Mobile massage therapists treat clients in offices, at events and in their homes. They need a portable folding massage chair. The clothed client sits astride and leans forward, with face, chest, forearms, seat and shins supported, while the therapist works on the neck, shoulders and back.

One therapist carries the chair from a car, sets it up in a corridor or meeting room, and adjusts it between clients who differ in height. No tools may be needed, and nothing may come loose that can be lost. The client climbs on without help, so one knee may briefly carry the whole body weight. The chair is used indoors on hard floors and carpet. Skin oil and disinfectant wipes reach every surface that a client touches.

The maker is a tube-furniture and upholstery shop. It will pay for only one bending tool per size of tube, and hand work must stay low.

| Need | Target or limit |
|---|---|
| Yearly volume | 3,000 chairs |
| Client | 1,200 N on the seat, or on one knee rest |
| Other supports | arms 250 N, chest 300 N, face 100 N |
| Folded size | at most 1,200 x 600 x 400 mm |
| Mass | at most 10 kg |
| Seat height | within 500 to 700 mm |
| Seat and arm support | at least 3 settings each |
| Chest support | at least 50 mm of travel |
| Face support | at least 45° of swing and 20° of tilt, in steps of 10° or less |
| Hand force on any control | at most 80 N |
| Factory cost | aim of 120 euros |

---

**What the brief asks of the structure**

The seat and one knee rest must each carry 1,200 N. The seated client is almost above the rear feet, so I size the rear frame for all 1,200 N there. The face support has a small load on a long lever, so its problem is locking.

**1. Two leaning legs that close like scissors**

A spine leans forward 25° from the rear feet and carries seat, chest and face supports. A strut leans back 13.5° from the front feet and carries the armrest. They meet at one pivot, 773 mm up the spine, and the feet stand 523 mm apart lengthways. Closing the strut by 39° flattens the frame.

A single post on a flat base loses. A base of about 520 x 500 mm breaks the 400 mm folded limit unless its legs fold too, which adds hinges.

**2. The shin pads are the tie**

Weight tries to spread the legs. A separate locking stay would need about 365 mm of tube, some 0.24 kg, plus a catch. The shin pads already span that gap. They hinge on the rear bow, and open hooks under them drop 16 mm over the front bow.

Moulded keepers beside the hooks have ramps that guide them home when the spread is slightly wrong. A wire rope stops the legs 6.5° past the working spread, while the bow is still under the pads. The pads must be swung up before the legs close. A disc spring in each hinge gives the drag that keeps them up.

**3. Steel tube, because of cost**

With the seat in its top setting, its prop bears on the spine 340 mm up. The lever to the rear feet is 340 x sin 25° = 144 mm, so the moment is 1,200 x 144 = 172 Nm. On 25 x 2 mm square tube (about 1,230 mm³) that is 140 MPa. S355 yields at 355 MPa.

Aluminium would be lighter, but beside a weld even a strong grade drops to roughly 125 MPa. It would need larger tube and slower welding, against the cost aim. The extra mass is a question for the buyer.

**4. Two bows from one bending tool**

Each pair of legs is one bow of 20 x 1.5 mm S355 tube, with the same 330 mm crown and two 84° bends of 60 mm radius. The heights differ: 205 mm at the rear and 306 mm at the front. One rubber foot fits all four ends. The curved seat and armrest arms use the same die, with a mandrel for their 1.2 mm wall.

The spine stands on the middle of the rear bow. Bending in the bow's plane there is 544 N x 241 mm = 131 Nm, or 225 MPa in bare tube, and the lean adds more. A 30 mm deep gusset under the crown brings the 225 MPa down to about 100.

**5. Seat and armrest on props that load pushes home**

A seat on a 110 mm sleeve centred at the same height as the hinge, 493 mm up the spine, would put its whole moment in at about 440 mm, giving some 180 MPa instead of 140. Instead, each pad sits on two curved arms, hinged on one bolt and held by a prop. The prop's 8 mm cross pin rests in one of four slots, 20 mm apart. The slots slant 45°, and the prop's thrust stays within 2° of that in every slot, so load seats the pin. It must move 14 mm away from the tube to escape. A wave washer stops the prop from swinging freely.

**6. Chest pad: friction steadies, a pin carries**

The pad rides on a sleeve. One star knob draws the sleeve tight, and its 4 mm dog point enters one of seven holes, 11 mm apart. The travel is 66 mm. All 300 N along the spine gives 300 / 12.6 = 24 MPa in the point.

**7. Face support: teeth instead of friction**

100 N at the cushion's far edge, 281 mm from the hub, is 28 Nm, or 14 Nm a side. At a mean radius of 15.75 mm that is 890 N. Plain discs with a friction of 0.2 would need 4.4 kN of clamping. Radial teeth with 42° flanks push apart with only about 800 N. The teeth between arm and crank carry a fifth more, because the cushion also levers on the cranks. They push apart with about 970 N, so a clamp of 1 kN just holds them even without friction.

- On each side a lock disc, a crank and an arm mesh face to face. The arms set the swing, and the cranks tilt the plate.
- 48 teeth give steps of 7.5°.
- One cam lever frees everything. Its 4.4 mm of lift exceeds the 4 x 1.05 mm that four tooth pairs need.
- A light spring keeps the teeth in mesh, so the support clicks round and does not drop.
- A square bar keys the two cranks to the same tooth.

**8. Pads**

Five pads have birch plywood boards: 9 mm, and 15 mm under the shins, where one knee may carry everything. Moulded polyurethane foam of 45 kg/m³ lies under 0.8 mm leathercloth, which is meant to keep oil out and wipe clean. The face cushion has no board. It peels off its plate on hook-and-loop tape for cleaning. With the tape alone it would come right away and could be lost, so a 100 mm strap of webbing lies flat between them, its last 10 mm sewn to the cushion and 30 mm at the other end glued to the plate. The 60 mm between lets the cushion stand on edge to be wiped.

**How it is made at 3,000 a year**

- Spine, strut, props, chest sleeve and stem: sawn tube, drilled in jigs. Spine and strut are also notched to straddle their bows. The hub is sawn, then broached to size for the lock discs.
- Pins, bushes, spacer and cross bar: sawn to length, and tapped where screws enter.
- Bows and arms: bent over a mandrel, with holes clear of the bends.
- Forks, brackets, hooks and gusset: laser-cut 2.5 mm sheet, folded where needed with one inside radius.
- Racks and straps: blanked from 3 mm strip.
- Weldments: MIG welded, then powder coated. The pivots have 0.8 mm of side play to allow for the coating.
- Arms, cranks and lock discs of the face support: injection moulded in glass-filled nylon, because the teeth come free with the tool. The plate is ABS and the keepers are PP.
- Lever: zinc die casting, plated.
- Boards: routed. Foam: moulded. Covers: cut, sewn and stretched over the pads. Backings: die-cut.
- Feet: moulded rubber. Face support's spring: coiled from wire.
- Bought: M8, M6 and M5 screws and locknuts, tee nuts, washers, disc springs, knob, rope, plugs, tape, webbing, and a pot magnet that holds the legs folded.

**Order of assembly**

1. Weld and coat the frames, arms, props, chest slide and hub.
2. Bolt the magnet to the strut and the strut into its fork, free to swing. Press in feet and plugs.
3. Fit the rope, and check that both eyes turn.
4. Drive in tee nuts, glue on foam and backing, and staple the covers.
5. Screw brackets, keepers and hooks to the shin pads, and hinge these to the rear bow.
6. Bolt each prop between its arms, screw on the pad, and bolt the arms to the frame. Try every slot.
7. Screw the chest pad to its slide, pass the slide over the top of the spine and fit the knob.
8. Press the lock discs into the hub and bolt its stem into the spine. Add cranks, bar, plate and arms.
9. Fit the spring, tie rod and lever, set the locknut, glue the free end of the face cushion's strap to the plate, and press on the cushion.

**Check against the brief**

| Target | Verdict |
|---|---|
| 1,200 N on seat | Spine at 140 MPa by calculation; rear bow, seat arms and welded joints to be tested |
| 1,200 N on one knee rest | Board at 19 MPa by calculation, where birch plywood bears about 40 MPa along the grain; bow and hinge to be tested |
| Arms 250 N, chest 300 N, face 100 N | To be tested |
| Folded size | Estimated 1,070 x 525 x 325 mm; to be tested |
| Mass | Missed: about 11 kg, and more with denser foam and once the feet are moved. I see no cheap way to save over 1 kg: does the buyer take the extra mass, or pay for lighter tube and boards? |
| Seat height | Met: about 580 to 632 mm at its middle |
| Seat and arm settings | Met: 4 each |
| Chest travel | Met: 66 mm |
| Face support | Met: at least 60° of swing over the raised armrest, 25° of tilt, largest step 8° |
| Hand force | Estimated 55 N at the lever; to be tested, as are knob, props and shin pads. Parting the folded legs at the front bow's crown takes 180 x 300 / 399 = 135 N at the magnet's rated pull. It needs a weaker magnet, unless the pull on the spine's painted 2 mm wall proves to be under 106 N |
| No tools, nothing to lose | Tools: met. Loose parts: missed, as the chest knob can be unscrewed right out. A short tether that swivels at the knob must hold it to its sleeve. What keeps the tether's ring on the knob's straight stud has to be worked out |
| Cost | Not costed, nor is the hand work timed; both must be worked out before release. Steel, one bending tool and shared parts serve it |
| Skin oil and disinfectant | Not shown: a leathercloth grade has to be chosen, then tested with its seams and the ABS plate against both |
| Hard floors and carpet | Rubber feet; grip and steadiness to be tested on each |

Weak spots, of which I accept only the second:

- The seat overhangs the rear feet by about 108 mm and the armrest the front feet by about 145 mm, each by up to 10 mm more in its lowest setting. A client's whole weight on the rear 70 mm of the seat tips the chair. So does about 180 N on the front edge of the empty chair's armrest. The rear feet must stand at least as far back as the seat's edge in its lowest setting, and the front feet so far forward that the empty chair bears 250 N on the armrest's edge. The legs' new lean and length have to be worked out, and with them the pads' heights and tilts, the shin pads' span, the stress in spine, rear bow and shin boards, the folded size and the added mass.
- The face support's stem is bolted, so its height changes only by swinging the arms.

To the buyer: the model below still has the old foot positions and no tether on the chest knob. Please don't release it for production before the feet have been moved, the knob's tether fitted, the magnet's pull settled, a leathercloth chosen, a tipping test and the tests in the table passed, the cost and hand work worked out, and the mass settled.

design.py (build123d, millimetres) builds the pieces and their assembly, and ends with product, the parts list, where each made piece names the folder of its shop programs. Its other words: bodies: what moves as one, the first standing still; joins: how the copies of a body hold; joints: a tree, each at 0 in the pose drawn; stops: copies that meet at the end of a range; loops: pins that close a linkage; followers: pushed along until they touch; springs: their two ends; order: each copy with the way it comes from, and how far; show: about six seconds of the product at work; along: threaded on before the wire is fixed; slings: cloth or cord fast to two bodies; limbs: a latch, tab or flap that bends as part of its piece; carries: the load of its use; yearly: how many are made in a year; spec: the ratings, loads, sizes and flows of such a product. Part 1 of 2:

FILE: design.py
"""Portable folding massage chair. The armrest end is the front (-x); the lever is on the near side (-y)."""
from functools import cache
from itertools import count
from math import acos, asin, atan2, cos, degrees, hypot, radians, sin, tan

from build123d import *


# Stock
MAIN, MAIN_WALL = 25, 2  # square tube of spine and strut
TUBE, BOW_WALL, LIGHT_WALL, HUB_WALL = 20, 1.5, 1.2, 2  # square tube: bows; arms and props; hub and stem
CORNER, BEND_R = 3, 60  # tubes: outside corner, centre-line radius of every bend
SHEET, PLATE = 2.5, 3  # gusset and bent brackets (inside radius the same); racks and straps
M5_HOLE, M6_HOLE, M8_HOLE, M6_HEAD = 5.5, 6.6, 8.5, 10.5
NYLON, STEEL_WASHER, PLAY = 1.6, 1.5, 0.3
PIVOT_PLAY, WELD_PLAY = 0.8, 0.2  # side play of a pivot before coating; a hole over what is welded into it
FORK_GAP = MAIN + 2 * NYLON + PIVOT_PLAY  # between a pair of arms or ears; at a prop, a wave washer fills the play, and its drag keeps the prop where it is put
FORK_WIDE = FORK_GAP + 2 * TUBE  # over a pair of arms, and over a shin fork
BUSH_D, SMALL_BUSH_D, BUSH_WALL = 12, 10, 1.8  # for M8 and M6; welded through the tubes, so that bolts don't crush them

# Frame: lengths along the spine count from the rear feet, those along the strut from the pivot
SPINE_LEAN, STRUT_LEAN, REAR_X = 25, 13.5, 520
BOW_FLAT, BOW_BEND, REAR_BOW = 330, 84, 205
COPE = 14  # spine and strut are notched so deep, straddle their bows and are welded all round
GUSSET_L, GUSSET_FLAT, GUSSET_DEEP, GUSSET_END = 260, 50, 30, 8  # under the rear bow, where the spine stands on it
FOOT_R, FOOT_SKIN = 14, 3
BARBS, BARB_PITCH, BARB_HIGH = 3, 5, 0.5  # on a foot's plug
SEAT_AT, CABLE_AT, PIVOT_AT, SPINE_TOP, HUB_AT = 493, 646, 773, 1027, 1043
PIVOT_OFF, PIVOT_LONG, STRUT_TOP = 35, 30, 14
ARMREST_DOWN, CABLE_DOWN = 67, 154
MAGNET_DOWN, MAGNET_D, MAGNET_T, MAGNET_SCREW, MAGNET_SINK = 300, 25, 8, 5, 0.3  # bolted behind the strut; it meets the spine and keeps the legs folded
STEM_BOLTS, STEM_LONG = (975, 1010), 70  # they draw the stem against the spine's front wall; the lower one stops the chest slide
ROPE, EYE_D, EYE_HOLE, EYE_NECK, EYE_T, FERRULE_D, FERRULE, CRIMP_L = 3, 18, 10.5, 8, 2, 5.5, (11, 23), 9
BUSH_OUT = EYE_T + PIVOT_PLAY  # a cable bush stands out of its tube; the bolt is tight on it, and the eye swivels on it under the washer
EYE_TURNS, ROPE_BELLY, OVERSPREAD = (60, 178), (48, 50), 6.5  # angles at the eyes, highest bend; with the hooks off, the rope stops the legs so many degrees further, the bow still under the shin pads

# Seat and armrest carriers: lengths count from the hinge bolt
ARM_TAIL, ARM_BEND, ARM_RISE, ARM_REACH = 20, 70, 62, 250
STRAP_L, STRAP_W, STRAP_HOLES, STRAPS = 125, 20, 100, (140, 235)
PROP_AT, PROP_L, PROP_TOP, PROP_TOE = 178, 240, 8, 7
PIN_D, PIN_L, PIN_OUT = 8, 38, 18
PIN_OFF = (TUBE + PIN_D) / 2  # the pin is welded across the prop's inner face, between the racks
NOTCHES, NOTCH_PITCH, NOTCH_SLANT, RACK_BACK, RACK_TIP, RACK_END = 4, 20, 45, 4, 32, 15  # the notches are slots along the prop's thrust
SEAT_DROP, ARMREST_DROP = 193, 168  # hinge to prop pin, in the second notch
SEAT_REACH, ARMREST_REACH = 314, 283

# Chest slide
SLEEVE, SLEEVE_WALL, SLEEVE_L, SLEEVE_AT, CHEST_STRAPS = 30, 2, 110, 868, (-40, 40)
CHEST_TOE, KNOB_STUD = 156, 16
CHEST_PACK = 3  # thick washers lift the pad, so that it slides past the cradle's lock discs
WELD_NUT_T, PILOT_D, PILOT_L = 5, 8, 0.75  # DIN 929 M6
DOG_D, DOG_L, INDEX_HOLE, INDEX_PITCH, INDEX_STEPS = 4, 3, 4.5, 11, range(-2, 5)  # the stud's dog point enters holes in the spine

# Shin pads: hinged on the rear bow, with open hooks over the front bow that set the working spread. They are swung up before the legs close
SHIN_Y, SHIN_TOE, SHIN_HEEL, SHIN_IN = 130, 3.5, 62, 4
EAR, EAR_TIP, EAR_R = 16, 10, 9
SHIN_UP, SHIN_MOST, DISC_SPRING = 48, 52, 1.05  # a disc spring presses each hinge's outer ears on their nylon with 790 N, and the drag keeps the pad up; the inner ears have the play
BRACKET_L, BRACKET_SCREW, SHIN_HOLES = 46, 25, 30
HOOK_DEEP, HOOK_W, HOOK_FOOT, HOOK_SCREW = 16, 20, 24, 16  # foot and screw count from the inside of the leg
KEEPER_L, KEEPER_W, KEEPER_T, KEEPER_RIB = 250, 30, 3, 2.5
KEEPER_NOSE, KEEPER_TIP = 36, 1  # its front ramp leads the hook over the bow when the legs are spread too far
KEEPER_AT, KEEPER_HIGH, KEEPER_LAND, KEEPER_RAMP = 19, 6, 2, 35  # its rear ramp leads the bow in when they are spread too little; the 45 degree face lets the legs close only with no knee on the pad

# Face cradle. On each side a lock disc is fast in the hub; crank and arm lie on it, teeth on teeth, and spring aside when the lever is open
HUB_L, HUB_SEAT, TIP_L, TIP_LAND, TIP_TIGHT = 90, 16.4, 18, 6, 0.1  # the lock disc's square tip is pressed into the broached hub
DISC_D, DISC_T, DISC_BORE = 36, 5, 12
TEETH, TEETH_BORE, TOOTH_ROOT, TOOTH_TOP, TEETH_BASE = 48, 27, 0.65, 0.4, 0.75  # heights from the pitch plane
TOOTH, TEETH_PART = 360 / TEETH, 2 * TOOTH_TOP + 0.25  # two toothed faces part so far to click over
RAIL_L, RAIL_T, RAIL_ROOT, RAIL_TIP, RAIL_CORNER, RAIL_WALL, RAIL_RIBS = 230, 12, 24, 18, 3, 3, 4
NECK_D, NOSE_L = 18, 8  # the arm's neck carries the crank, and its nose turns in the lock disc
POCKET_D, POCKET_DEEP, WELL_D, WELL_DEEP = 11, 13, 13, 14  # in the arm, for a screw head and for the spring
RAIL_SWING, CRANK_UP, CRANK_MOST = 5 * TOOTH, TOOTH, 4 * TOOTH  # arms from the spine's line; cranks from the arms, as set and at most, where the pegs reach the slots' ends well short of wedging
CRANK_L, CRANK_T, CRANK_ROOT, CRANK_TIP, PEG_SCREW, PEG_PILOT = 120, 5.5, 23, 16, 4.2, 3.6  # the crank's peg runs in a slot of the plate
BAR, BAR_R, BAR_L, BAR_AT = 6, 0.5, 104, 74  # a square bar keys the two cranks together, so that they click as one
SOCKET_LAND, SOCKET_LEAD, SOCKET_WALL, SOCKET_TIGHT = 6, 6, 2.5, 0.05  # its seat in a crank: a tight land behind a tapered mouth
SPACER_D, SPACER_HOLE, SPACER_L = 10, 10.4, HUB_L + 2 * DISC_T
SPACER_BORE, SPACER_TAP = 5, 14  # tapped M6 at both ends
PLATE_T, PLATE_UP, PLATE_INSET, RIM, RIM_DEEP, RIB_DEEP, RIB_END = 3, 15, 7, 2.5, 1.5, 24, 10
FACE_NOSE, TAPE, TAPE_AT = 51, (90, 20, 2), (-150, 74)
TETHER, TETHER_AT = (20, 100, TAPE[2]), -50  # webbing under the brow: one end is sewn to the cushion, the other glued to the plate
LEVER_L, LEVER_W, LEVER_T, LEVER_SLOT, LEVER_FORK, LEVER_NECK = 72, 20, 5, 7, 12, 18
CAM_SHUT, CAM_OPEN, CAM_R, CAM_PIN, CAM_BORE = 12.2, 7.8, 7.2, 10, 10.2  # pin to the cam's two flats; the corner between is past centre
SPRING_D, SPRING_WIRE, SPRING_COILS, SPRING_FREE = 12, 1.3, 5, 26  # with the lever open it keeps the teeth lightly in mesh: the cradle clicks round and does not drop
ROD_D, ROD_L, ROD_IN = 6, 163, 3.5  # the tie rod ends ROD_IN past the middle of the cam pin
DRAFT = 1

# Pads. Half outlines from the tip: (radius, turn), a hollow turns back, (length, 0) is straight; one more arc closes them
SEAT = ((205, 45), (150, 61), (71, 97))
ARMREST = ((230, 34), (152, 69), (69, 132))
CHEST = ((500, 6), (61, 84), (175, 0), (61, 84))
SHIN = ((400, 6), (38, 83.5), (418, 0), (38, 84.5))
FACE = ((110, 76), (250, 38), (40, 187), (115, -42))
# Pad sections: thickness, height of the seam, shoulder radius, bottom radius, width of the crown's slope
KIDNEY_EDGE, CHEST_EDGE, SHIN_EDGE, FACE_EDGE = (65, 52, 10, 7, 40), (55, 42, 10, 7, 34), (65, 52, 10, 7, 24), (50, 33, 14, 13, 22)
CROWN, SEAM_IN, SEAM_BEVEL = 5, 2, 3  # the top panel is sewn a little inside the side band
FOAM_DENSITY = 45  # kg/m3
CLOTH, BACKING, WRAP, TEE_HOLE, STAPLE_IN, STAPLE_PITCH = 0.8, 0.5, 20, 8, 12, 25  # the cover laps over the backing's edge, and the staples go through both
BOARD, SHIN_BOARD = 9, 15  # birch plywood, face grain lengthwise; a shin board bears the whole client on one knee
BOARD_AT, BOARD_R = CLOTH + BACKING, 6

LOW, HIGH = (Align.CENTER, Align.CENTER, Align.MIN), (Align.CENTER, Align.CENTER, Align.MAX)
HALF_TURN, FLIP = Rot(0, 0, 180), Rot(180, 0, 0)
SIDES = (-1, 1)  # near, far


def along_y(side, y, x=0, z=0):
    """A place y out from the middle on that side, with its z pointing outward."""
    return Location((x, side * y, z), (-90 * side, 0, 0))


def propped(drop, out=PIN_OUT):
    """With the prop's pin so far below the hinge and out from the tube: the carrier's angle to its tube, and the prop's to its carrier."""
    top, pin, long = hypot(PROP_AT, ARM_RISE), hypot(out, drop), hypot(PROP_L, PIN_OFF)
    spread = acos((top**2 + pin**2 - long**2) / (2 * top * pin))
    droop = atan2(drop, out) + atan2(ARM_RISE, PROP_AT) - spread
    lean = asin((PROP_AT * cos(droop) + ARM_RISE * sin(droop) - out) / long) - atan2(PIN_OFF, PROP_L)
    return degrees(droop), degrees(lean - droop)


def cranked(up):
    """With the cranks so far up from the arms: the plate's tilt on the arms, and how far the pegs are from its pivot."""
    x, z = RAIL_L - CRANK_L * cos(radians(up)), CRANK_L * sin(radians(up))
    return degrees(atan2(z, x)), hypot(x, z)


# Where things stand
spine = Location((REAR_X, 0, FOOT_R), (0, -SPINE_LEAN, 0))
strut = spine * Location((-PIVOT_OFF, 0, PIVOT_AT), (0, SPINE_LEAN + STRUT_LEAN, 0))
shin = spine * Location((0, 0, REAR_BOW + TUBE / 2 + EAR), (0, SPINE_LEAN + STRUT_LEAN, 0))
shin_on_strut = (strut.inverse() * shin).position
STRUT_DOWN = -shin_on_strut.Z - EAR + KEEPER_T
FEET_DOWN = (strut.position.Z - FOOT_R) / cos(radians(STRUT_LEAN))
FRONT_BOW = FEET_DOWN - STRUT_DOWN - TUBE / 2
HOOK_AT = -shin_on_strut.X - TUBE / 2 - PLAY
LEGS_SHUT = round(SPINE_LEAN + STRUT_LEAN + degrees((PIVOT_OFF - MAIN - MAGNET_T) / (MAGNET_DOWN + MAGNET_D / 2)), 2)
magnet_seat = Location((MAIN / 2, 0, -MAGNET_DOWN), (0, 90, 0))
bows = ((spine * Pos(0, 0, REAR_BOW), REAR_BOW), (strut * Pos(0, 0, FRONT_BOW - FEET_DOWN), FRONT_BOW))
hinges = (spine * Pos(0, 0, SEAT_AT), strut * Pos(0, 0, -ARMREST_DOWN) * HALF_TURN)
drops = (SEAT_DROP, ARMREST_DROP)
carriers = [at * Rot(0, propped(drop)[0], 0) for at, drop in zip(hinges, drops)]
prop_pivots = [carrier * Pos(PROP_AT, 0, ARM_RISE) for carrier in carriers]
props = [at * Location((0, -PIVOT_PLAY / 2, 0), (0, propped(drop)[1], 0)) for at, drop in zip(prop_pivots, drops)]
racks = [at * Pos(0, 0, -drop - NOTCH_PITCH) for at, drop in zip(hinges, drops)]
sleeve = spine * Pos(MAIN / 2 + SLEEVE_WALL - SLEEVE / 2, 0, SLEEVE_AT)  # the knob has drawn it against the spine
chest = sleeve * Location((SLEEVE / 2, 0, 0), (0, 90, 0))
knob = spine * Location((DOG_L - MAIN / 2 - KNOB_STUD, 0, SLEEVE_AT), (0, -90, 0))
anchors = (strut * Pos(0, 0, -CABLE_DOWN), spine * Pos(0, 0, CABLE_AT))
eyes = [Pos(at.position) * along_y(-1, MAIN / 2) * Rot(0, 0, turn) for at, turn in zip(anchors, EYE_TURNS)]
side_of_strut = eyes[0] * Rot(0, 0, -EYE_TURNS[0])
crimp = Location((FERRULE[1], 0, FERRULE_D / 2 + 0.1), (0, 90, 0))
hub = spine * Pos(TUBE / 2 + MAIN_WALL - MAIN / 2, 0, HUB_AT)
rail = hub * Rot(0, 90 - RAIL_SWING, 0) * HALF_TURN  # x runs out along the cradle arms
plate = rail * Location((RAIL_L, 0, 0), (0, cranked(CRANK_UP)[0], 0))
crank = rail * Rot(0, -CRANK_UP, 0)
crank_pin = crank * Pos(CRANK_L, 0, 0)
CRANK_Y = SPACER_L / 2 + CRANK_T  # where crank and arm mesh
RAIL_Y = CRANK_Y + RAIL_T
CLAMP_Y = RAIL_Y + STEEL_WASHER
cradle_arms, cranks = ([at * along_y(-side, y) for side in SIDES] for at, y in ((rail, RAIL_Y), (crank, CRANK_Y)))
PEG_L = RAIL_WALL + 2 * PLAY
CAM_LIFT = round(CAM_SHUT - CAM_OPEN, 1)
lever = rail * Location((0, CLAMP_Y + CAM_SHUT, 0), (90, 0, 0))
shin_pads = [Location((SHIN_HEEL, side * (SHIN_Y - SHIN_IN), EAR), (0, 0, -side * SHIN_TOE)) for side in SIDES]
pads = [at * Pos(0, 0, -CLOTH) for at in (  # underside of each pad, at its tip; the backing lies on the steel
    carriers[0] * Pos(SEAT_REACH, 0, ARM_RISE + TUBE / 2 + PLATE),
    carriers[1] * Pos(ARMREST_REACH, 0, ARM_RISE + TUBE / 2 + PLATE),
    chest * Pos(CHEST_TOE, 0, PLATE + CHEST_PACK),
    *[shin * pad for pad in shin_pads],
    plate * Pos(FACE_NOSE, 0, PLATE_UP + TAPE[2]))]
KEEPER_HOLES = (-HOOK_SCREW, KEEPER_L + HOOK_SCREW)
shin_screws = [(-BRACKET_SCREW, k * SHIN_HOLES / 2) for k in SIDES] + [(HOOK_AT + x, 0) for x in KEEPER_HOLES]
pad_holes = [
    *[[(x - tip, side * STRAP_HOLES / 2) for x in straps for side in SIDES]
      for straps, tip in ((STRAPS, SEAT_REACH), (STRAPS, ARMREST_REACH), (CHEST_STRAPS, CHEST_TOE))],
    *[[tuple((pad.inverse() * Pos(x, side * SHIN_Y + y, 0)).position)[:2] for x, y in shin_screws] for side, pad in zip(SIDES, shin_pads)]]
pad_boards = [BOARD] * 3 + [SHIN_BOARD] * 2
pad_plates = [[PLATE] * 4] * 2 + [[PLATE + CHEST_PACK] * 4] + [[SHEET, SHEET, SHEET + KEEPER_T, STEEL_WASHER + KEEPER_T]] * 2  # what lies under each screw's head

# Cross holes (height, diameter) in the straight tubes
BUSH_HOLE, SMALL_BUSH_HOLE = BUSH_D + WELD_PLAY, SMALL_BUSH_D + WELD_PLAY
SPINE_HOLES = ((SEAT_AT, BUSH_HOLE), (CABLE_AT, SMALL_BUSH_HOLE))
STRUT_HOLES = ((0, BUSH_HOLE), (-ARMREST_DOWN, BUSH_HOLE), (-CABLE_DOWN, SMALL_BUSH_HOLE))
STEM_HOLES = [(z - HUB_AT, SMALL_BUSH_HOLE) for z in STEM_BOLTS]
PROP_HOLES = ((0, BUSH_HOLE),)
# Holes in the front wall only
SPINE_FRONT_HOLES = [(SLEEVE_AT + step * INDEX_PITCH, INDEX_HOLE) for step in INDEX_STEPS] + [(z, M6_HOLE) for z in STEM_BOLTS]
SLEEVE_HOLES = [(0, PILOT_D + WELD_PLAY)]


# ---- Tube work

def square_tube(size, wall):
    with BuildSketch() as section:
        RectangleRounded(size, size, CORNER)
        RectangleRounded(size - 2 * wall, size - 2 * wall, CORNER - wall, mode=Mode.SUBTRACT)
    return section.sketch


def straight_tube(size, wall, start, end, holes=(), front_holes=()):
    with BuildPart() as tube:
        with BuildSketch(Plane.XY.offset(start)):
            add(square_tube(size, wall))
        extrude(amount=end - start)
        for z, d in holes:
            with Locations(along_y(1, 0, z=z)):
                Hole(d / 2)
        for z, d in front_holes:
            with Locations(Location((-size / 2, 0, z), (0, -90, 0))):
                Hole(d / 2, size / 2)
    return tube.part


def ring(outside, bore, long):
    with BuildPart() as part:
        Cylinder(outside / 2, long, align=LOW)
        if bore:
            Hole(bore / 2)
    return part.part


def cope(seat):
    """Seen from the side, the room for a bow whose top is at that height."""
    with BuildSketch() as notch:
        with Locations((0, seat - TUBE / 2)):
            RectangleRounded(TUBE + WELD_PLAY, TUBE, CORNER + WELD_PLAY / 2)
    return notch.sketch


def coped_tube(seat, end, holes, front_holes=()):
    with BuildPart() as tube:
        add(straight_tube(MAIN, MAIN_WALL, seat - COPE, end, holes, front_holes))
        with BuildSketch(Plane.XZ):
            add(cope(seat))
        extrude(amount=MAIN, both=True, mode=Mode.SUBTRACT)
    return tube.part


def make_spine():
    return coped_tube(REAR_BOW + TUBE / 2, SPINE_TOP, SPINE_HOLES, SPINE_FRONT_HOLES)


def make_strut():
    with BuildPart() as tube:
        add(coped_tube(-STRUT_DOWN, STRUT_TOP, STRUT_HOLES))
        with Locations(magnet_seat):
            Hole(M5_HOLE / 2)
    return tube.part


def make_stem():
    return straight_tube(TUBE, HUB_WALL, -TUBE / 2 - STEM_LONG, -TUBE / 2, STEM_HOLES)


def make_hub():
    with BuildPart() as tube:
        with BuildSketch():
            RectangleRounded(TUBE, TUBE, CORNER)
            RectangleRounded(HUB_SEAT, HUB_SEAT, CORNER - HUB_WALL, mode=Mode.SUBTRACT)
        extrude(amount=HUB_L / 2, both=True)
    return tube.part


def make_sleeve():
    return straight_tube(SLEEVE, SLEEVE_WALL, -SLEEVE_L / 2, SLEEVE_L / 2, front_holes=SLEEVE_HOLES)


def make_prop():
    return straight_tube(TUBE, LIGHT_WALL, -PROP_L - PROP_TOE, PROP_TOP, PROP_HOLES)


def leg(high):
    """The straight length of a bow's leg, and the place of its foot with z pointing out of the tube."""
    bend = radians(BOW_BEND)
    long = (high - BEND_R * (1 - cos(bend))) / sin(bend)
    return long, Location((0, BOW_FLAT / 2 + BEND_R * sin(bend) + long * cos(bend), -high), (-90 - BOW_BEND, 0, 0))


feet = [at * Rot(0, 0, turn) * leg(high)[1] for at, high in bows for turn in (180, 0)]


def bow(high, wall):
    with BuildPart() as part:
        with BuildLine(Plane.YZ):
            top = Line((0, 0), (BOW_FLAT / 2, 0))
            knee = JernArc((BOW_FLAT / 2, 0), (1, 0), BEND_R, -BOW_BEND)
            PolarLine(knee @ 1, leg(high)[0], -BOW_BEND)
        with BuildSketch(Plane.XZ):
            add(square_tube(TUBE, wall))
        sweep()
        mirror(about=Plane.XZ)
    return part.part


def make_rear_bow():
    return bow(REAR_BOW, BOW_WALL)


def make_front_bow():
    return bow(FRONT_BOW, BOW_WALL)


ARM_NECK = (ARM_RISE - BEND_R * (1 - cos(radians(ARM_BEND)))) / sin(radians(ARM_BEND))
ARM_FLAT = ARM_REACH - ARM_NECK * cos(radians(ARM_BEND)) - BEND_R * sin(radians(ARM_BEND))
arm_ends = (Rot(0, -90 - ARM_BEND, 0) * Pos(0, 0, ARM_TAIL), Location((ARM_REACH, 0, ARM_RISE), (0, 90, 0)))


def make_carrier_arm():
    with BuildPart() as arm:
        with BuildLine() as path:
            flat = Line((ARM_REACH, ARM_RISE), (ARM_REACH - ARM_FLAT, ARM_RISE))
            knee = JernArc(flat @ 1, flat % 1, BEND_R, ARM_BEND)
            PolarLine(knee @ 1, ARM_NECK + ARM_TAIL, direction=knee % 1)
        with BuildSketch(Plane(arm_ends[1])):
            add(square_tube(TUBE, LIGHT_WALL))
        sweep(path=Plane.XZ * path.wire())
        with Locations(along_y(1, 0), along_y(1, 0, PROP_AT, ARM_RISE)):
            Hole(BUSH_HOLE / 2)
    return arm.part


def make_bush():
    return ring(BUSH_D, BUSH_D - 2 * BUSH_WALL, MAIN)


def make_arm_bush():
    return ring(BUSH_D, BUSH_D - 2 * BUSH_WALL, TUBE)


def make_cable_bush():
    return ring(SMALL_BUSH_D, SMALL_BUSH_D - 2 * BUSH_WALL, MAIN + BUSH_OUT)


def make_stem_bush():
    with BuildPart() as bush:
        add(ring(SMALL_BUSH_D, SPACER_BORE, TUBE))
        with Locations(FLIP):
            Hole(ROD_D / 2, SPACER_TAP)
    return bush.part

def make_spacer():
    with BuildPart() as spacer:
        add(ring(SPACER_D, SPACER_BORE, SPACER_L))
        with Locations(FLIP, Pos(0, 0, SPACER_L)):
            Hole(ROD_D / 2, SPACER_TAP)
    return spacer.part


def make_cross_bar():
    with BuildPart() as bar:
        with BuildSketch():
            RectangleRounded(BAR, BAR, BAR_R)
        extrude(amount=BAR_L / 2, both=True)
    return bar.part


def make_prop_pin():
    return ring(PIN_D, 0, PIN_L)


# ---- Sheet work

def make_strap():
    with BuildPart() as strap:
        with BuildSketch():
            RectangleRounded(STRAP_W, STRAP_L, PLATE)
            with GridLocations(0, STRAP_HOLES, 1, 2):
                Circle(M6_HOLE / 2, mode=Mode.SUBTRACT)
        extrude(amount=PLATE)
    return strap.part

def make_gusset():
    with BuildPart() as gusset:
        with BuildSketch() as side:
            half = [(GUSSET_L / 2, 0), (GUSSET_L / 2, GUSSET_END), (GUSSET_FLAT / 2, GUSSET_DEEP)]
            Polygon(*half, *[(-x, y) for x, y in reversed(half)], align=None)
            fillet(side.vertices(), SHEET)
        extrude(amount=SHEET)
    return gusset.part


def make_rack():
    """The origin is on the tube's axis, level with the pin in the lowest notch. The pin lies at the bottom of its slot."""
    top, slot, slant = (NOTCHES - 1) * NOTCH_PITCH + RACK_END, PIN_D + 2 * PLAY, Vector(0, 1).rotate(Axis.Z, -NOTCH_SLANT)
    with BuildPart() as rack:
        with BuildSketch() as side:
            Polygon((RACK_BACK, -RACK_END), (PIN_OUT, -RACK_END), (RACK_TIP, 0), (RACK_TIP, top), (RACK_BACK, top), align=None)
            with Locations(*[Vector(PIN_OUT, k * NOTCH_PITCH) + slant * (NOTCH_PITCH - PIN_D / 2) for k in range(NOTCHES)]):
                SlotOverall(2 * NOTCH_PITCH, slot, rotation=90 - NOTCH_SLANT, mode=Mode.SUBTRACT)
            fillet([v for v in side.vertices() if v.X > PIN_OUT + PIN_D / 2 or v.Y in (top, -RACK_END)], PLATE / 2)
        extrude(amount=PLATE / 2, both=True)
    return rack.part


# U brackets: width outside, start and end along x, height of the bolt, screw holes in the web
PIVOT_FORK = (FORK_GAP + 2 * SHEET, -PIVOT_LONG / 2, PIVOT_LONG / 2, PIVOT_OFF - MAIN / 2, ())
SHIN_FORK = (FORK_WIDE, -TUBE / 2, TUBE / 2, EAR, ())
SHIN_BRACKET = (FORK_WIDE - 2 * (SHEET + NYLON) - PIVOT_PLAY, EAR_TIP - BRACKET_L, EAR_TIP, EAR, [(-BRACKET_SCREW, k * SHIN_HOLES / 2) for k in SIDES])


def u_bracket(wide, start, end, bolt, holes):
    with BuildPart() as part:
        with BuildSketch(Plane.YZ.offset(start)):
            with Locations((0, bolt + EAR_TIP)):
                RectangleRounded(wide, 2 * (bolt + EAR_TIP), 2 * SHEET)
                RectangleRounded(wide - 2 * SHEET, 2 * (bolt + EAR_TIP - SHEET), SHEET, mode=Mode.SUBTRACT)
        extrude(amount=end - start)
        split(bisect_by=Plane.XY.offset(bolt + EAR_TIP), keep=Keep.BOTTOM)
        fillet(part.edges().filter_by(Axis.Y).group_by(Axis.Z)[-1], EAR_R)
        with Locations(along_y(1, 0, z=bolt)):
            Hole(M8_HOLE / 2)
        if holes:
            with Locations(*holes):
                Hole(M6_HOLE / 2)
    return part.part


def make_pivot_fork():
    return u_bracket(*PIVOT_FORK)


def make_shin_fork():
    return u_bracket(*SHIN_FORK)


def make_shin_bracket():
    return u_bracket(*SHIN_BRACKET)


def make_hook():
    """An angle that reaches down in front of the bow. The origin is between its foot and the keeper, at the inside of the leg."""
    with BuildPart() as part:
        with BuildSketch(Plane.XZ):
            with BuildLine():
                FilletPolyline((-HOOK_FOOT, -SHEET / 2), (-SHEET / 2, -SHEET / 2), (-SHEET / 2, -HOOK_DEEP), radius=1.5 * SHEET)
            trace(line_width=SHEET)
        extrude(amount=HOOK_W / 2, both=True)
        fillet(part.edges().filter_by(Axis.Z).group_by(Axis.X)[0] + part.edges().filter_by(Axis.X).group_by(Axis.Z)[0], SHEET)
        with Locations((-HOOK_SCREW, 0)):
            Hole(M6_HOLE / 2)
    return part.part


# ---- Pads

def outline(rows, inset=0):
    with BuildSketch() as face:
        with BuildLine():
            at, heading = Vector(-inset, 0), 90
            for size, turn in rows:
                way = Vector(1, 0).rotate(Axis.Z, heading)
                edge = JernArc(at, way, size - inset * turn / abs(turn), turn) if turn else Line(at, at + way * size)
                at, heading = edge @ 1, heading + turn
            JernArc(at, edge % 1, at.Y / abs(cos(radians(heading))), 270 - heading)
            mirror(about=Plane.XZ)
        make_face()
    return face.sketch


@cache
def cushion(rows, edge, inset):
    """A pad's whole body, or what lies inset under its skin. The crease where band and top meet is the seam."""
    thick, seam, shoulder, bottom, slope = edge
    with BuildPart() as band:
        with BuildSketch(Plane.XY.offset(inset)):
            add(outline(rows, inset))
        extrude(amount=seam - 2 * inset)
        chamfer(band.edges().group_by(Axis.Z)[-1], SEAM_BEVEL - 2 * inset * (1 - cos(radians(45))))
        fillet(band.edges().group_by(Axis.Z)[0], bottom - inset)
    with BuildPart() as pad:
        with BuildSketch(Plane.XY.offset(bottom)):
            add(outline(rows, inset + SEAM_IN))
        extrude(amount=thick - bottom - inset)
        top = pad.faces().sort_by(Axis.Z)[-1]
        chamfer(top.edges(), slope - inset, CROWN, reference=top)
        fillet(pad.faces().sort_by(Axis.Z)[-1].edges(), 2 * slope)
        fillet(pad.edges().filter_by_position(Axis.Z, thick - inset - CROWN - 0.1, thick - inset - CROWN + 0.1), shoulder - inset)
        add(band.part)
    return pad.part


def board(rows, edge, holes, thick=BOARD):
    with BuildPart() as part:
        with BuildSketch(Plane.XY.offset(BOARD_AT)):
            add(outline(rows, CLOTH))
        extrude(amount=thick)
        fillet(part.edges().group_by(Axis.Z)[0], BOARD_R)
        with Locations(*holes):
            Hole(TEE_HOLE / 2)
    return part.part


def foam(rows, edge, thick=BOARD):
    with BuildPart() as part:
        add(cushion(rows, edge, CLOTH))
        split(bisect_by=Plane.XY.offset(BOARD_AT + thick))
    return part.part


def cover(rows, edge):
    with BuildPart() as part:
        add(cushion(rows, edge, 0))
        add(cushion(rows, edge, CLOTH), mode=Mode.SUBTRACT)
        with BuildSketch():
            add(outline(rows, WRAP))
        extrude(amount=CLOTH, mode=Mode.SUBTRACT)
    return part.part


def backing(rows, edge, holes=()):
    with BuildPart() as part:
        with BuildSketch(Plane.XY.offset(CLOTH)):
            add(outline(rows, edge[3]))
            if holes:
                with Locations(*holes):
                    Circle(TEE_HOLE / 2, mode=Mode.SUBTRACT)
        extrude(amount=BACKING)
    return part.part


def make_seat_board(): return board(SEAT, KIDNEY_EDGE, pad_holes[0])
def make_armrest_board(): return board(ARMREST, KIDNEY_EDGE, pad_holes[1])
def make_chest_board(): return board(CHEST, CHEST_EDGE, pad_holes[2])
def make_near_shin_board(): return board(SHIN, SHIN_EDGE, pad_holes[3], SHIN_BOARD)
def make_far_shin_board(): return board(SHIN, SHIN_EDGE, pad_holes[4], SHIN_BOARD)
def make_seat_foam(): return foam(SEAT, KIDNEY_EDGE)
def make_armrest_foam(): return foam(ARMREST, KIDNEY_EDGE)
def make_chest_foam(): return foam(CHEST, CHEST_EDGE)
def make_shin_foam(): return foam(SHIN, SHIN_EDGE, SHIN_BOARD)
def make_face_foam(): return foam(FACE, FACE_EDGE, 0)
def make_seat_cover(): return cover(SEAT, KIDNEY_EDGE)
def make_armrest_cover(): return cover(ARMREST, KIDNEY_EDGE)
def make_chest_cover(): return cover(CHEST, CHEST_EDGE)
def make_shin_cover(): return cover(SHIN, SHIN_EDGE)
def make_face_cover(): return cover(FACE, FACE_EDGE)
def make_seat_backing(): return backing(SEAT, KIDNEY_EDGE, pad_holes[0])
def make_armrest_backing(): return backing(ARMREST, KIDNEY_EDGE, pad_holes[1])
def make_chest_backing(): return backing(CHEST, CHEST_EDGE, pad_holes[2])
def make_shin_backing(): return backing(SHIN, SHIN_EDGE, pad_holes[3])  # turned over for the far pad
def make_face_backing(): return backing(FACE, FACE_EDGE)


def staple_row(rows):
    line = outline(rows, STAPLE_IN).wire()
    many = round(line.length / STAPLE_PITCH)
    return [Location(Plane(line @ (k / many), line % (k / many), (0, 0, -1))) for k in range(many)]


staple_rows = [staple_row(rows) for rows in (SEAT, ARMREST, CHEST, SHIN, SHIN)]


# ---- Mouldings and the die-cast lever

def make_foot():
    """A rubber dome on a hollow plug, whose barbs are squeezed in the bore."""
    bore, deep = TUBE - 2 * BOW_WALL, (BARBS + 0.5) * BARB_PITCH
    with BuildPart() as foot:
        with BuildSketch():
            RectangleRounded(TUBE, TUBE, CORNER)
        extrude(amount=FOOT_R + 1)
        Sphere(FOOT_R, mode=Mode.INTERSECT)
        with BuildSketch():
            RectangleRounded(bore, bore, CORNER - BOW_WALL)
        extrude(amount=-deep, taper=DRAFT / 2)
        with BuildSketch(*[Plane.XY.offset(BARB_PITCH * k - deep) for k in range(1, BARBS + 1)]):
            RectangleRounded(bore + 2 * BARB_HIGH, bore + 2 * BARB_HIGH, CORNER - BOW_WALL + BARB_HIGH)
        extrude(amount=-BARB_PITCH, taper=10)
        with BuildSketch(Plane.XY.offset(-deep)):
            Circle(bore / 2 - FOOT_SKIN)
        extrude(amount=deep + 2 * FOOT_SKIN, taper=DRAFT, mode=Mode.SUBTRACT)
    return foot.part


def make_keeper():
    """A skid on which the pad rests on the front bow. Two ribs form the ramps, and keep the hook from turning. Its origin is the hook's."""
    crest, tail = KEEPER_AT + KEEPER_HIGH, KEEPER_L + HOOK_FOOT
    with BuildPart() as keeper:
        with BuildSketch():
            with GridLocations(0, HOOK_W + 2 * PLAY + KEEPER_RIB, 1, 2):
                Rectangle(KEEPER_L, KEEPER_RIB)
        extrude(amount=-HOOK_DEEP, taper=DRAFT)
        with BuildSketch():
            with Locations(((tail - KEEPER_NOSE) / 2, 0)):
                RectangleRounded(tail + KEEPER_NOSE, KEEPER_W, KEEPER_T / 2)
        extrude(amount=KEEPER_T)
        with BuildSketch(Plane.XZ):
            Polygon((-KEEPER_NOSE, KEEPER_T), (-KEEPER_NOSE, KEEPER_T - KEEPER_TIP), (-SHEET - KEEPER_LAND, -HOOK_DEEP), (-SHEET, -HOOK_DEEP), (-SHEET / 2, 0),
                    (KEEPER_AT, 0), (crest, -KEEPER_HIGH), (crest + KEEPER_LAND, -KEEPER_HIGH), (crest + KEEPER_RAMP, 0), (tail, 0), (tail, KEEPER_T), align=None)
        extrude(amount=KEEPER_W, both=True, mode=Mode.INTERSECT)
        with Locations(*[(x, 0) for x in KEEPER_HOLES]):
            Hole(M6_HOLE / 2)
    return keeper.part


@cache
def face_teeth():
    """A ring of radial V teeth about the pitch plane z = 0; it meshes with its like, half a tooth round."""
    with BuildPart() as groove:
        for r in (TEETH_BORE / 2 - 1, DISC_D / 2 + 1):
            half, deep = r * tan(radians(180 / TEETH)), TOOTH_ROOT * r / (DISC_D / 2)
            with BuildSketch(Plane.YZ.offset(r)):
                Polygon((0, -deep), (0.97 * half, 0.94 * deep), (-0.97 * half, 0.94 * deep), align=None)
        loft(ruled=True)
    with BuildPart() as teeth:
        with Locations((0, 0, -2 * TOOTH_ROOT)):
            add(ring(DISC_D, TEETH_BORE, 2 * TOOTH_ROOT + TOOTH_TOP))
        with PolarLocations(0, TEETH):
            add(groove.part, mode=Mode.SUBTRACT)
    return teeth.part


def make_lock_disc():
    """The origin is in the pitch plane, and z points out of the hub."""
    key = HUB_SEAT + TIP_TIGHT
    with BuildPart() as disc:
        with BuildSketch(Plane.XY.offset(-TEETH_BASE)):
            Circle(DISC_D / 2 + PLAY)
        extrude(amount=TEETH_BASE - DISC_T, taper=DRAFT)
        with BuildSketch(Plane.XY.offset(-DISC_T)):
            RectangleRounded(key, key, CORNER - HUB_WALL)
        extrude(amount=-TIP_LAND)
        extrude(disc.faces().sort_by(Axis.Z)[0], amount=TIP_L - TIP_LAND, taper=DRAFT / 2)
        chamfer(disc.edges().group_by(Axis.Z)[0], 0.6)
        with BuildSketch(Plane.XY.offset(-TEETH_BASE)):
            Circle(DISC_BORE / 2)
        extrude(amount=-DISC_T - TIP_L, taper=-DRAFT / 2, mode=Mode.SUBTRACT)
        add(face_teeth())
    return disc.part


def make_crank():
    """Toothed on both faces of its eye, half a tooth round from arm and disc. The origin is in the outer pitch plane."""
    inside, land = TEETH_BASE - CRANK_T, BAR_L / 2 - CRANK_Y - SOCKET_LAND
    with BuildPart() as part:
        with BuildSketch(Plane.XY.offset(-TEETH_BASE)):
            Circle(DISC_D / 2 + PLAY)
            add(tapered_bar(CRANK_ROOT, CRANK_TIP, CRANK_L, CRANK_TIP / 2 - 1))
            Circle((NECK_D + PLAY) / 2, mode=Mode.SUBTRACT)
        extrude(amount=2 * TEETH_BASE - CRANK_T, taper=DRAFT)
        with Locations(Rot(0, 0, TOOTH / 2), Pos(0, 0, -CRANK_T) * FLIP * Rot(0, 0, TOOTH / 2)):
            add(face_teeth())
        with BuildSketch(Plane(Pos(BAR_AT, 0, inside))):
            RectangleRounded(BAR + 2 * SOCKET_WALL, BAR + 2 * SOCKET_WALL, BAR_R + SOCKET_WALL)
        extrude(amount=land - SOCKET_LEAD - inside, taper=DRAFT)
        with BuildSketch(Plane(Pos(BAR_AT, 0, land))) as seat:
            RectangleRounded(BAR - SOCKET_TIGHT, BAR - SOCKET_TIGHT, BAR_R)
        extrude(amount=SOCKET_LAND, mode=Mode.SUBTRACT)
        extrude(seat.sketch, amount=-SOCKET_LEAD, taper=-DRAFT, mode=Mode.SUBTRACT)
        with Locations((CRANK_L, 0, inside)):
            Cylinder(CRANK_TIP / 2 - 1, TEETH_BASE, align=HIGH)
            Cylinder(SPACER_D / 2, TEETH_BASE + PEG_L, align=HIGH)
            Hole(PEG_PILOT / 2)
    return part.part


def tapered_bar(root, tip, long, corner):
    """From the middle of an eye to half its own width past the pivot at its tip."""
    with BuildSketch() as bar:
        Polygon((0, -root / 2), (long + tip / 2, -tip / 2), (long + tip / 2, tip / 2), (0, root / 2), align=None)
        fillet(bar.vertices().group_by(Axis.X)[-1], corner)
    return bar.sketch


def arm_recesses():
    """The well in the eye that takes the spring, and the pocket at the tip that takes a screw head."""
    with BuildPart() as recesses:
        for x, d, deep in ((0, WELL_D, WELL_DEEP), (RAIL_L, POCKET_D, POCKET_DEEP)):
            with BuildSketch(Plane(Pos(x, 0, -deep))):
                Circle(d / 2)
            extrude(amount=deep, taper=-DRAFT)
    return recesses.part


def make_cradle_arm():
    """A ribbed channel, open to the inside, with teeth on the inside of its eye. The origin is in the outer face."""
    edge, foot = TEETH_BASE - RAIL_T, -RAIL_T - CRANK_T
    with BuildPart() as arm:
        with BuildSketch():
            Circle(DISC_D / 2 + PLAY)
            add(tapered_bar(RAIL_ROOT, RAIL_TIP, RAIL_L, RAIL_CORNER))
        extrude(amount=edge, taper=DRAFT)
        with BuildSketch(Plane.XY.offset(edge)) as pockets:
            add(tapered_bar(RAIL_ROOT - 2 * RAIL_WALL, RAIL_TIP - 2 * RAIL_WALL, RAIL_L, RAIL_CORNER))
            Circle(DISC_D / 2 + PLAY, mode=Mode.SUBTRACT)
            with Locations((RAIL_L, 0)):
                Circle(RAIL_TIP / 2, mode=Mode.SUBTRACT)
            with Locations((RAIL_L / 2, 0)):
                with GridLocations(RAIL_L / (RAIL_RIBS + 1), 0, RAIL_RIBS, 1):
                    Rectangle(RAIL_WALL - 1, RAIL_ROOT, mode=Mode.SUBTRACT)
            fillet(pockets.vertices(), RAIL_WALL / 3)
            Circle(TEETH_BORE / 2 - PLAY)
        extrude(amount=-edge - RAIL_WALL, taper=DRAFT, mode=Mode.SUBTRACT)
        for x, d, top, end in ((0, NECK_D, -RAIL_WALL, foot + PLAY), (0, DISC_BORE - PLAY, foot + PLAY, foot - NOSE_L), (RAIL_L, RAIL_TIP - 2, edge, foot)):
            with BuildSketch(Plane(Pos(x, 0, top))):
                Circle(d / 2)
            extrude(amount=end - top, taper=DRAFT / 2)
        with Locations(Pos(0, 0, -RAIL_T) * FLIP):
            add(face_teeth())
        add(arm_recesses(), mode=Mode.SUBTRACT)
        with BuildSketch(Plane.XY.offset(-POCKET_DEEP)):
            with Locations((0, 0), (RAIL_L, 0)):
                Circle(M6_HOLE / 2)
        extrude(amount=foot - NOSE_L, taper=-DRAFT / 2, mode=Mode.SUBTRACT)
    return arm.part


RIB_Y = SPACER_L / 2 - PLAY - RAIL_WALL / 2
SLOT = (cranked(0)[1], cranked(CRANK_MOST)[1])


def plate_bearings():
    """The hole for the arms' spacer and the slot for a crank's peg."""
    with BuildSketch() as holes:
        Circle(SPACER_HOLE / 2)
        with Locations((-sum(SLOT) / 2, 0)):
            SlotCenterToCenter(SLOT[1] - SLOT[0], SPACER_HOLE)
    return holes.sketch


def make_cradle_plate():
    under, start = PLATE_UP - PLATE_T, -SLOT[1] - RIB_END
    with BuildPart() as part:
        with BuildSketch(Plane(Pos(FACE_NOSE, 0, under))):
            add(outline(FACE, PLATE_INSET))
        extrude(amount=PLATE_T)
        with BuildSketch(Plane(Pos(FACE_NOSE, 0, under))):  # rim round the outside
            add(outline(FACE, PLATE_INSET))
            add(outline(FACE, PLATE_INSET + RIM), mode=Mode.SUBTRACT)
            with Locations((-FACE_NOSE, 0)):
                Rectangle(2 * RAIL_L, 2 * (CLAMP_Y + CAM_LIFT), align=(Align.MAX, Align.CENTER), mode=Mode.SUBTRACT)
        extrude(amount=-RIM_DEEP)
        with BuildSketch(Plane.XY.offset(under)):
            with Locations(*[((start + RIB_END) / 2, side * RIB_Y) for side in SIDES]):
                Rectangle(RIB_END - start, RAIL_WALL)
        extrude(amount=PLATE_T - RIB_DEEP, taper=DRAFT / 2)
        fillet(part.edges().filter_by(Axis.Y).group_by(Axis.Z)[0], RIB_END - 2)
        with BuildSketch(Plane.XZ):
            add(plate_bearings())
        extrude(amount=SPACER_L / 2, both=True, mode=Mode.SUBTRACT)
    return part.part


def lever_slot():
    """Room for the tie rod; the heel that is left meets the rod when the lever is open."""
    with BuildPart() as slot:
        with BuildSketch(Plane.XY.offset(-ROD_D / 2)):
            SlotOverall(2 * LEVER_FORK, LEVER_SLOT)
        extrude(amount=2 * CAM_SHUT, taper=-DRAFT)
    return slot.part


def make_lever():
    """The origin is the cam pin; z points at the lock disc."""
    with BuildPart() as part:
        with BuildSketch():
            with Locations((-CAM_OPEN, 0)):
                Rectangle(CAM_OPEN + LEVER_L - LEVER_W / 2, LEVER_W, align=(Align.MIN, Align.CENTER))
            with Locations((LEVER_L - LEVER_W / 2, 0)):
                Circle(LEVER_W / 2)
        extrude(amount=CAM_SHUT + 1, both=True, taper=DRAFT)
        with BuildSketch(Plane.XZ) as side:
            Polygon((-CAM_OPEN, CAM_SHUT), (-CAM_OPEN, -CAM_OPEN), (CAM_PIN / 2, -CAM_OPEN), (LEVER_NECK, -LEVER_T / 2), (LEVER_L + 1, -LEVER_T / 2),
                    (LEVER_L + 1, LEVER_T / 2), (LEVER_FORK, LEVER_T / 2), (CAM_PIN / 2, CAM_SHUT), align=None)
            fillet(side.vertices().filter_by_position(Axis.X, -CAM_OPEN - 1, 0), CAM_R)
            fillet(side.vertices().filter_by_position(Axis.X, 1, LEVER_NECK), LEVER_T)
        extrude(amount=LEVER_W, both=True, mode=Mode.INTERSECT)
        add(lever_slot(), mode=Mode.SUBTRACT)
        with BuildSketch(Plane.XY.offset(-ROD_D / 2)):
            with Locations((CAM_PIN / 2, 0)):
                SlotOverall(LEVER_FORK, LEVER_SLOT - 2)
        extrude(amount=-CAM_OPEN, taper=-DRAFT, mode=Mode.SUBTRACT)
        with Locations(along_y(1, 0)):
            Hole(CAM_BORE / 2)
    return part.part


# ---- Bought parts

def make_spring():
    return ring(SPRING_D, SPRING_D - 2 * SPRING_WIRE, WELL_DEEP)


def make_wave_washer():  # at its working height
    return ring(16, 8.4, PIVOT_PLAY)


def make_disc_spring():  # DIN 2093 A 16, 1.25 high when free, at its working height
    with BuildPart() as disc:
        with BuildSketch(Plane.XZ):
            Polygon((8, 0), (8, 0.9), (4.1, DISC_SPRING), (4.1, DISC_SPRING - 0.9), align=None)
        revolve(axis=Axis.Z)
    return disc.part


def make_magnet():
    with BuildPart() as magnet:
        Cylinder(MAGNET_D / 2, MAGNET_T, align=LOW)
        with Locations((0, 0, MAGNET_T)):
            CounterSinkHole(M5_HOLE / 2, 1.12 * MAGNET_SCREW + MAGNET_SINK, counter_sink_angle=90)
    return magnet.part

def make_magnet_screw():  # ISO 10642 M5 x 40
    with BuildPart() as screw:
        Cone(MAGNET_SCREW / 2, 1.12 * MAGNET_SCREW, 0.62 * MAGNET_SCREW, align=HIGH)
        Cylinder(MAGNET_SCREW / 2, 40, align=HIGH)
        with BuildSketch():
            RegularPolygon(1.5, 6, major_radius=False)
        extrude(amount=-1.9, mode=Mode.SUBTRACT)
    return screw.part


def button_screw(d, long):  # ISO 7380
    head, high, key = 1.75 * d, 0.55 * d, {6: 4, 8: 5}[d]
    with BuildPart() as screw:
        with BuildSketch(Plane.XZ):
            with BuildLine():
                Polyline((0.35 * d, high), (0, high), (0, -long), (d / 2, -long), (d / 2, 0), (head / 2, 0), (head / 2, 0.15 * high))
                RadiusArc((0.35 * d, high), (head / 2, 0.15 * high), d)
            make_face()
        revolve(axis=Axis.Z)
        with BuildSketch(Plane.XY.offset(high)):
            RegularPolygon(key / 2, 6, major_radius=False)
        extrude(amount=-0.6 * high, mode=Mode.SUBTRACT)
    return screw.part

def make_peg_screw():  # pan-head tapping screw
    with BuildPart() as screw:
        Cylinder(4, 3.4, align=LOW)
        fillet(screw.edges().group_by(Axis.Z)[-1], 1.4)
        Cylinder(PEG_SCREW / 2, 9.5, align=HIGH)
        chamfer(screw.edges().group_by(Axis.Z)[0], 1.6)
    return screw.part


def nut(d, flats, high, collar=0):
    with BuildPart() as part:
        with BuildSketch():
            RegularPolygon(flats / 2, 6, major_radius=False)
        extrude(amount=high)
        Cylinder(0.46 * flats, high + collar, align=LOW)
        Hole(d / 2)
    return part.part


def make_weld_nut():
    with BuildPart() as part:
        add(nut(6, 11, WELD_NUT_T))
        Cylinder(PILOT_D / 2, PILOT_L, align=HIGH)
        Hole(3)
    return part.part


def make_tee_nut():  # M6 x 9; the flange lies on the board at z = 0
    with BuildPart() as part:
        Cylinder(9.5, 1.3, align=LOW)
        Cylinder(TEE_HOLE / 2, 7.7, align=HIGH)
        Hole(3)
    return part.part


def make_staple():  # 80/8
    with BuildPart() as staple:
        with Locations((0, 0, 0.65)):
            Box(12.8, 0.95, 8, align=HIGH)
        Box(11.5, 1, 8, align=HIGH, mode=Mode.SUBTRACT)
    return staple.part


def tube_plug(size, wall, head, deep):
    ribs = size - 2 * wall + 0.06
    with BuildPart() as plug:
        with BuildSketch():
            RectangleRounded(size, size, CORNER)
        extrude(amount=head)
        fillet(plug.edges().group_by(Axis.Z)[-1], 1.2)
        with BuildSketch():
            RectangleRounded(ribs, ribs, CORNER - wall)
            Rectangle(ribs - 4.5, ribs - 4.5, mode=Mode.SUBTRACT)
        extrude(amount=-deep)
    return plug.part


def make_knob():  # DIN 6336, 32 across, moulded on its stud
    with BuildPart() as part:
        with BuildSketch(Plane.XY.offset(10)) as star:
            Circle(16)
            with PolarLocations(17.9, 7):
                Circle(4.8, mode=Mode.SUBTRACT)
            fillet(star.vertices(), 1.9)
        extrude(amount=11)
        with Locations((0, 0, -8)):
            Sphere(29, mode=Mode.INTERSECT)
        Cylinder(6, 10, align=LOW)
        Cylinder(3.5, 13, align=LOW, mode=Mode.SUBTRACT)
    return part.part


def make_knob_stud():
    with BuildPart() as stud:
        Cylinder(3.5, 13, align=LOW)
        Cylinder(3, KNOB_STUD - DOG_L, align=HIGH)
        Cylinder(DOG_D / 2, KNOB_STUD, align=HIGH)
    return stud.part


def make_cam_pin():  # cross dowel M6, slotted end at z = 0
    with BuildPart() as pin:
        Cylinder(CAM_PIN / 2, LEVER_W, align=HIGH)
        chamfer(pin.edges().filter_by(GeomType.CIRCLE), 0.5)
        with Locations(Location((0, 0, -LEVER_W / 2), (0, 90, 0))):
            Hole(3)
        Box(2 * CAM_PIN, 1.5, 3, mode=Mode.SUBTRACT)
    return pin.part


def make_tie_rod():
    with BuildPart() as rod:
        Cylinder(ROD_D / 2, ROD_L, align=HIGH)
    return rod.part


def make_tape():
    with BuildPart() as tape:
        Box(*TAPE, align=LOW)
    return tape.part


def make_tether():
    with BuildPart() as tether:
        Box(*TETHER, align=LOW)
    return tether.part


def make_eye():
    with BuildPart() as eye:
        Cylinder(EYE_D / 2, EYE_T, align=LOW)
        Box(FERRULE[0] + EYE_T, EYE_NECK, EYE_T, align=(Align.MIN, Align.CENTER, Align.MIN))
        Hole(EYE_HOLE / 2)
        with BuildSketch(Plane.YZ.offset(FERRULE[0])):
            with Locations((0, FERRULE_D / 2 + 0.1)):
                Circle(FERRULE_D / 2)
        extrude(amount=FERRULE[1] - FERRULE[0])
        with Locations(crimp):
            Cylinder(ROPE / 2, CRIMP_L, align=HIGH, mode=Mode.SUBTRACT)
    return eye.part


def make_rope():
    """Arches up slack between its eyes; the origin is the strut's eye."""
    start, end = (Plane(side_of_strut.inverse() * eye * crimp) for eye in eyes)
    with BuildPart() as rope:
        with BuildLine():
            Line(start.offset(-CRIMP_L).origin, start.origin)
            Spline(start.origin, (*ROPE_BELLY, start.origin.Z), end.origin, tangents=(start.z_dir, -end.z_dir))
            Line(end.origin, end.offset(-CRIMP_L).origin)
        with BuildSketch(start.offset(-CRIMP_L)):
            Circle(ROPE / 2)
        sweep()
    return rope.part


if __name__ == "__main__":
    arm_y = (FORK_GAP + TUBE) / 2
    long_pivots, shin_hinges = [*carriers, *prop_pivots], [shin * Pos(0, side * SHIN_Y, 0) for side in SIDES]
    shin_forks = [spine * Pos(0, side * (SHIN_Y - PIVOT_PLAY / 2), REAR_BOW + TUBE / 2) for side in SIDES]
    shin_head_y, hinge_bolt = SHIN_BRACKET[0] / 2 - SHEET - NYLON, button_screw(8, 80)
    nylon_places = [*[(at, MAIN / 2 + PIVOT_PLAY / 4) for at in carriers], *[(at, MAIN / 2) for at in props],
                    *[(at, y) for at in shin_hinges for y in (SHIN_BRACKET[0] / 2, shin_head_y)], (strut, MAIN / 2 + PIVOT_PLAY / 4)]
    stem_bolts = [spine * Location((-MAIN / 2, 0, z), (0, -90, 0)) for z in STEM_BOLTS]
    hooks = [shin * Pos(HOOK_AT, side * SHIN_Y, EAR - KEEPER_T) for side in SIDES]
    pegs = [crank_pin * along_y(-side, SPACER_L / 2 - PEG_L) * FLIP for side in SIDES]
    pad_heads = [pad * Pos(x, y, CLOTH - under) * FLIP for pad, holes, plates in zip(pads, pad_holes, pad_plates) for (x, y), under in zip(holes, plates)]
    rack, arm, strap, prop, bush, pin = make_rack(), make_carrier_arm(), make_strap(), make_prop(), make_bush(), make_prop_pin()
    foot, plug, tee_nut, staple, screw = make_foot(), tube_plug(TUBE, LIGHT_WALL, 3, 11), make_tee_nut(), make_staple(), button_screw(6, 14)
    nut6, nut8, nylon, washer = nut(6, 10, 5.2, 1.8), nut(8, 13, 6.8, 2.4), ring(16, 8.4, NYLON), ring(20, 6.4, STEEL_WASHER)
    shin_foam, shin_cover, shin_backing = make_shin_foam(), make_shin_cover(), make_shin_backing()
    assembly = Compound(children=[
        spine * make_spine(),  # Spine-1
        strut * make_strut(),  # Strut-1
        bows[0][0] * make_rear_bow(),  # Rear bow-1
        bows[0][0] * Location(Plane((SHEET / 2, 0, -TUBE / 2), (0, 1, 0), (-1, 0, 0))) * make_gusset(),  # Gusset-1
        bows[1][0] * make_front_bow(),  # Front bow-1
        *[at * foot for at in feet],  # Foot
        spine * Location((-MAIN / 2, 0, PIVOT_AT), (0, -90, 0)) * make_pivot_fork(),  # Pivot fork-1
        *[at * along_y(-1, side * -(MAIN + PLATE) / 2) * rack for at in racks for side in SIDES],  # Rack
        *[at * make_shin_fork() for at in shin_forks],  # Shin fork
        *[at * Pos(0, side * arm_y, 0) * arm for at in carriers for side in SIDES],  # Carrier arm
        *[at * along_y(side, FORK_GAP / 2) * make_arm_bush() for pivots in zip(carriers, prop_pivots) for side in SIDES for at in pivots],  # Arm bush
        *[at * Pos(0, side * arm_y, 0) * end * plug for at in carriers for side in SIDES for end in arm_ends],  # Plug
        *[at * Pos(0, 0, -PROP_L - PROP_TOE) * FLIP * plug for at in props],  # Plug
        strut * Pos(0, 0, STRUT_TOP) * tube_plug(MAIN, MAIN_WALL, 2, 7),  # Strut plug-1
        strut * magnet_seat * make_magnet(),  # Magnet-1
        strut * magnet_seat * Pos(0, 0, MAGNET_T - MAGNET_SINK) * make_magnet_screw(),  # Magnet screw-1
        strut * magnet_seat * Pos(0, 0, -MAIN) * FLIP * nut(5, 8, 4.7, 1.5),  # Locknut M5-1
        *[at * Pos(x, 0, ARM_RISE + TUBE / 2) * strap for at in carriers for x in STRAPS],  # Strap
        *[chest * Pos(x, 0, 0) * strap for x in CHEST_STRAPS],  # Strap
        *[at * prop for at in props],  # Prop
        *[at * along_y(1, -PIN_L / 2, -PIN_OFF, -PROP_L) * pin for at in props],  # Prop pin
        *[at * along_y(1, -MAIN / 2) * bush for at in (*props, strut, *hinges)],  # Bush
        *[at * along_y(-1, -MAIN / 2) * make_cable_bush() for at in anchors],  # Cable bush
        sleeve * make_sleeve(),  # Sleeve-1
        sleeve * Location((-SLEEVE / 2, 0, 0), (0, -90, 0)) * make_weld_nut(),  # Weld nut-1
        knob * make_knob(),  # Knob-1
        knob * make_knob_stud(),  # Knob stud-1
        *[shin * Pos(0, side * SHIN_Y, EAR) * FLIP * make_shin_bracket() for side in SIDES],  # Shin bracket
        *[at * make_hook() for at in hooks],  # Hook
        *[at * make_keeper() for at in hooks],  # Keeper
        *[Pos(at.position) * along_y(-1, FORK_WIDE / 2) * hinge_bolt for at in long_pivots],  # Hinge bolt
        *[at * along_y(ear, shin_head_y) * FLIP * button_screw(8, 20) for at in shin_hinges for ear in SIDES],  # Shin bolt
        strut * along_y(-1, PIVOT_FORK[0] / 2) * button_screw(8, 45),  # Pivot bolt-1
        *[Pos(at.position) * along_y(1, FORK_WIDE / 2) * nut8 for at in long_pivots],  # Locknut M8
        *[at * along_y(ear, FORK_WIDE / 2 + DISC_SPRING * (ear == side), z=EAR) * nut8 for at, side in zip(shin_forks, SIDES) for ear in SIDES],  # Locknut M8
        strut * along_y(1, PIVOT_FORK[0] / 2) * nut8,  # Locknut M8-9
        *[at * along_y(side, FORK_WIDE / 2, z=EAR) * make_disc_spring() for at, side in zip(shin_forks, SIDES)],  # Disc spring
        *[Pos(at.position) * along_y(side, y) * nylon for at, y in nylon_places for side in SIDES],  # Nylon washer
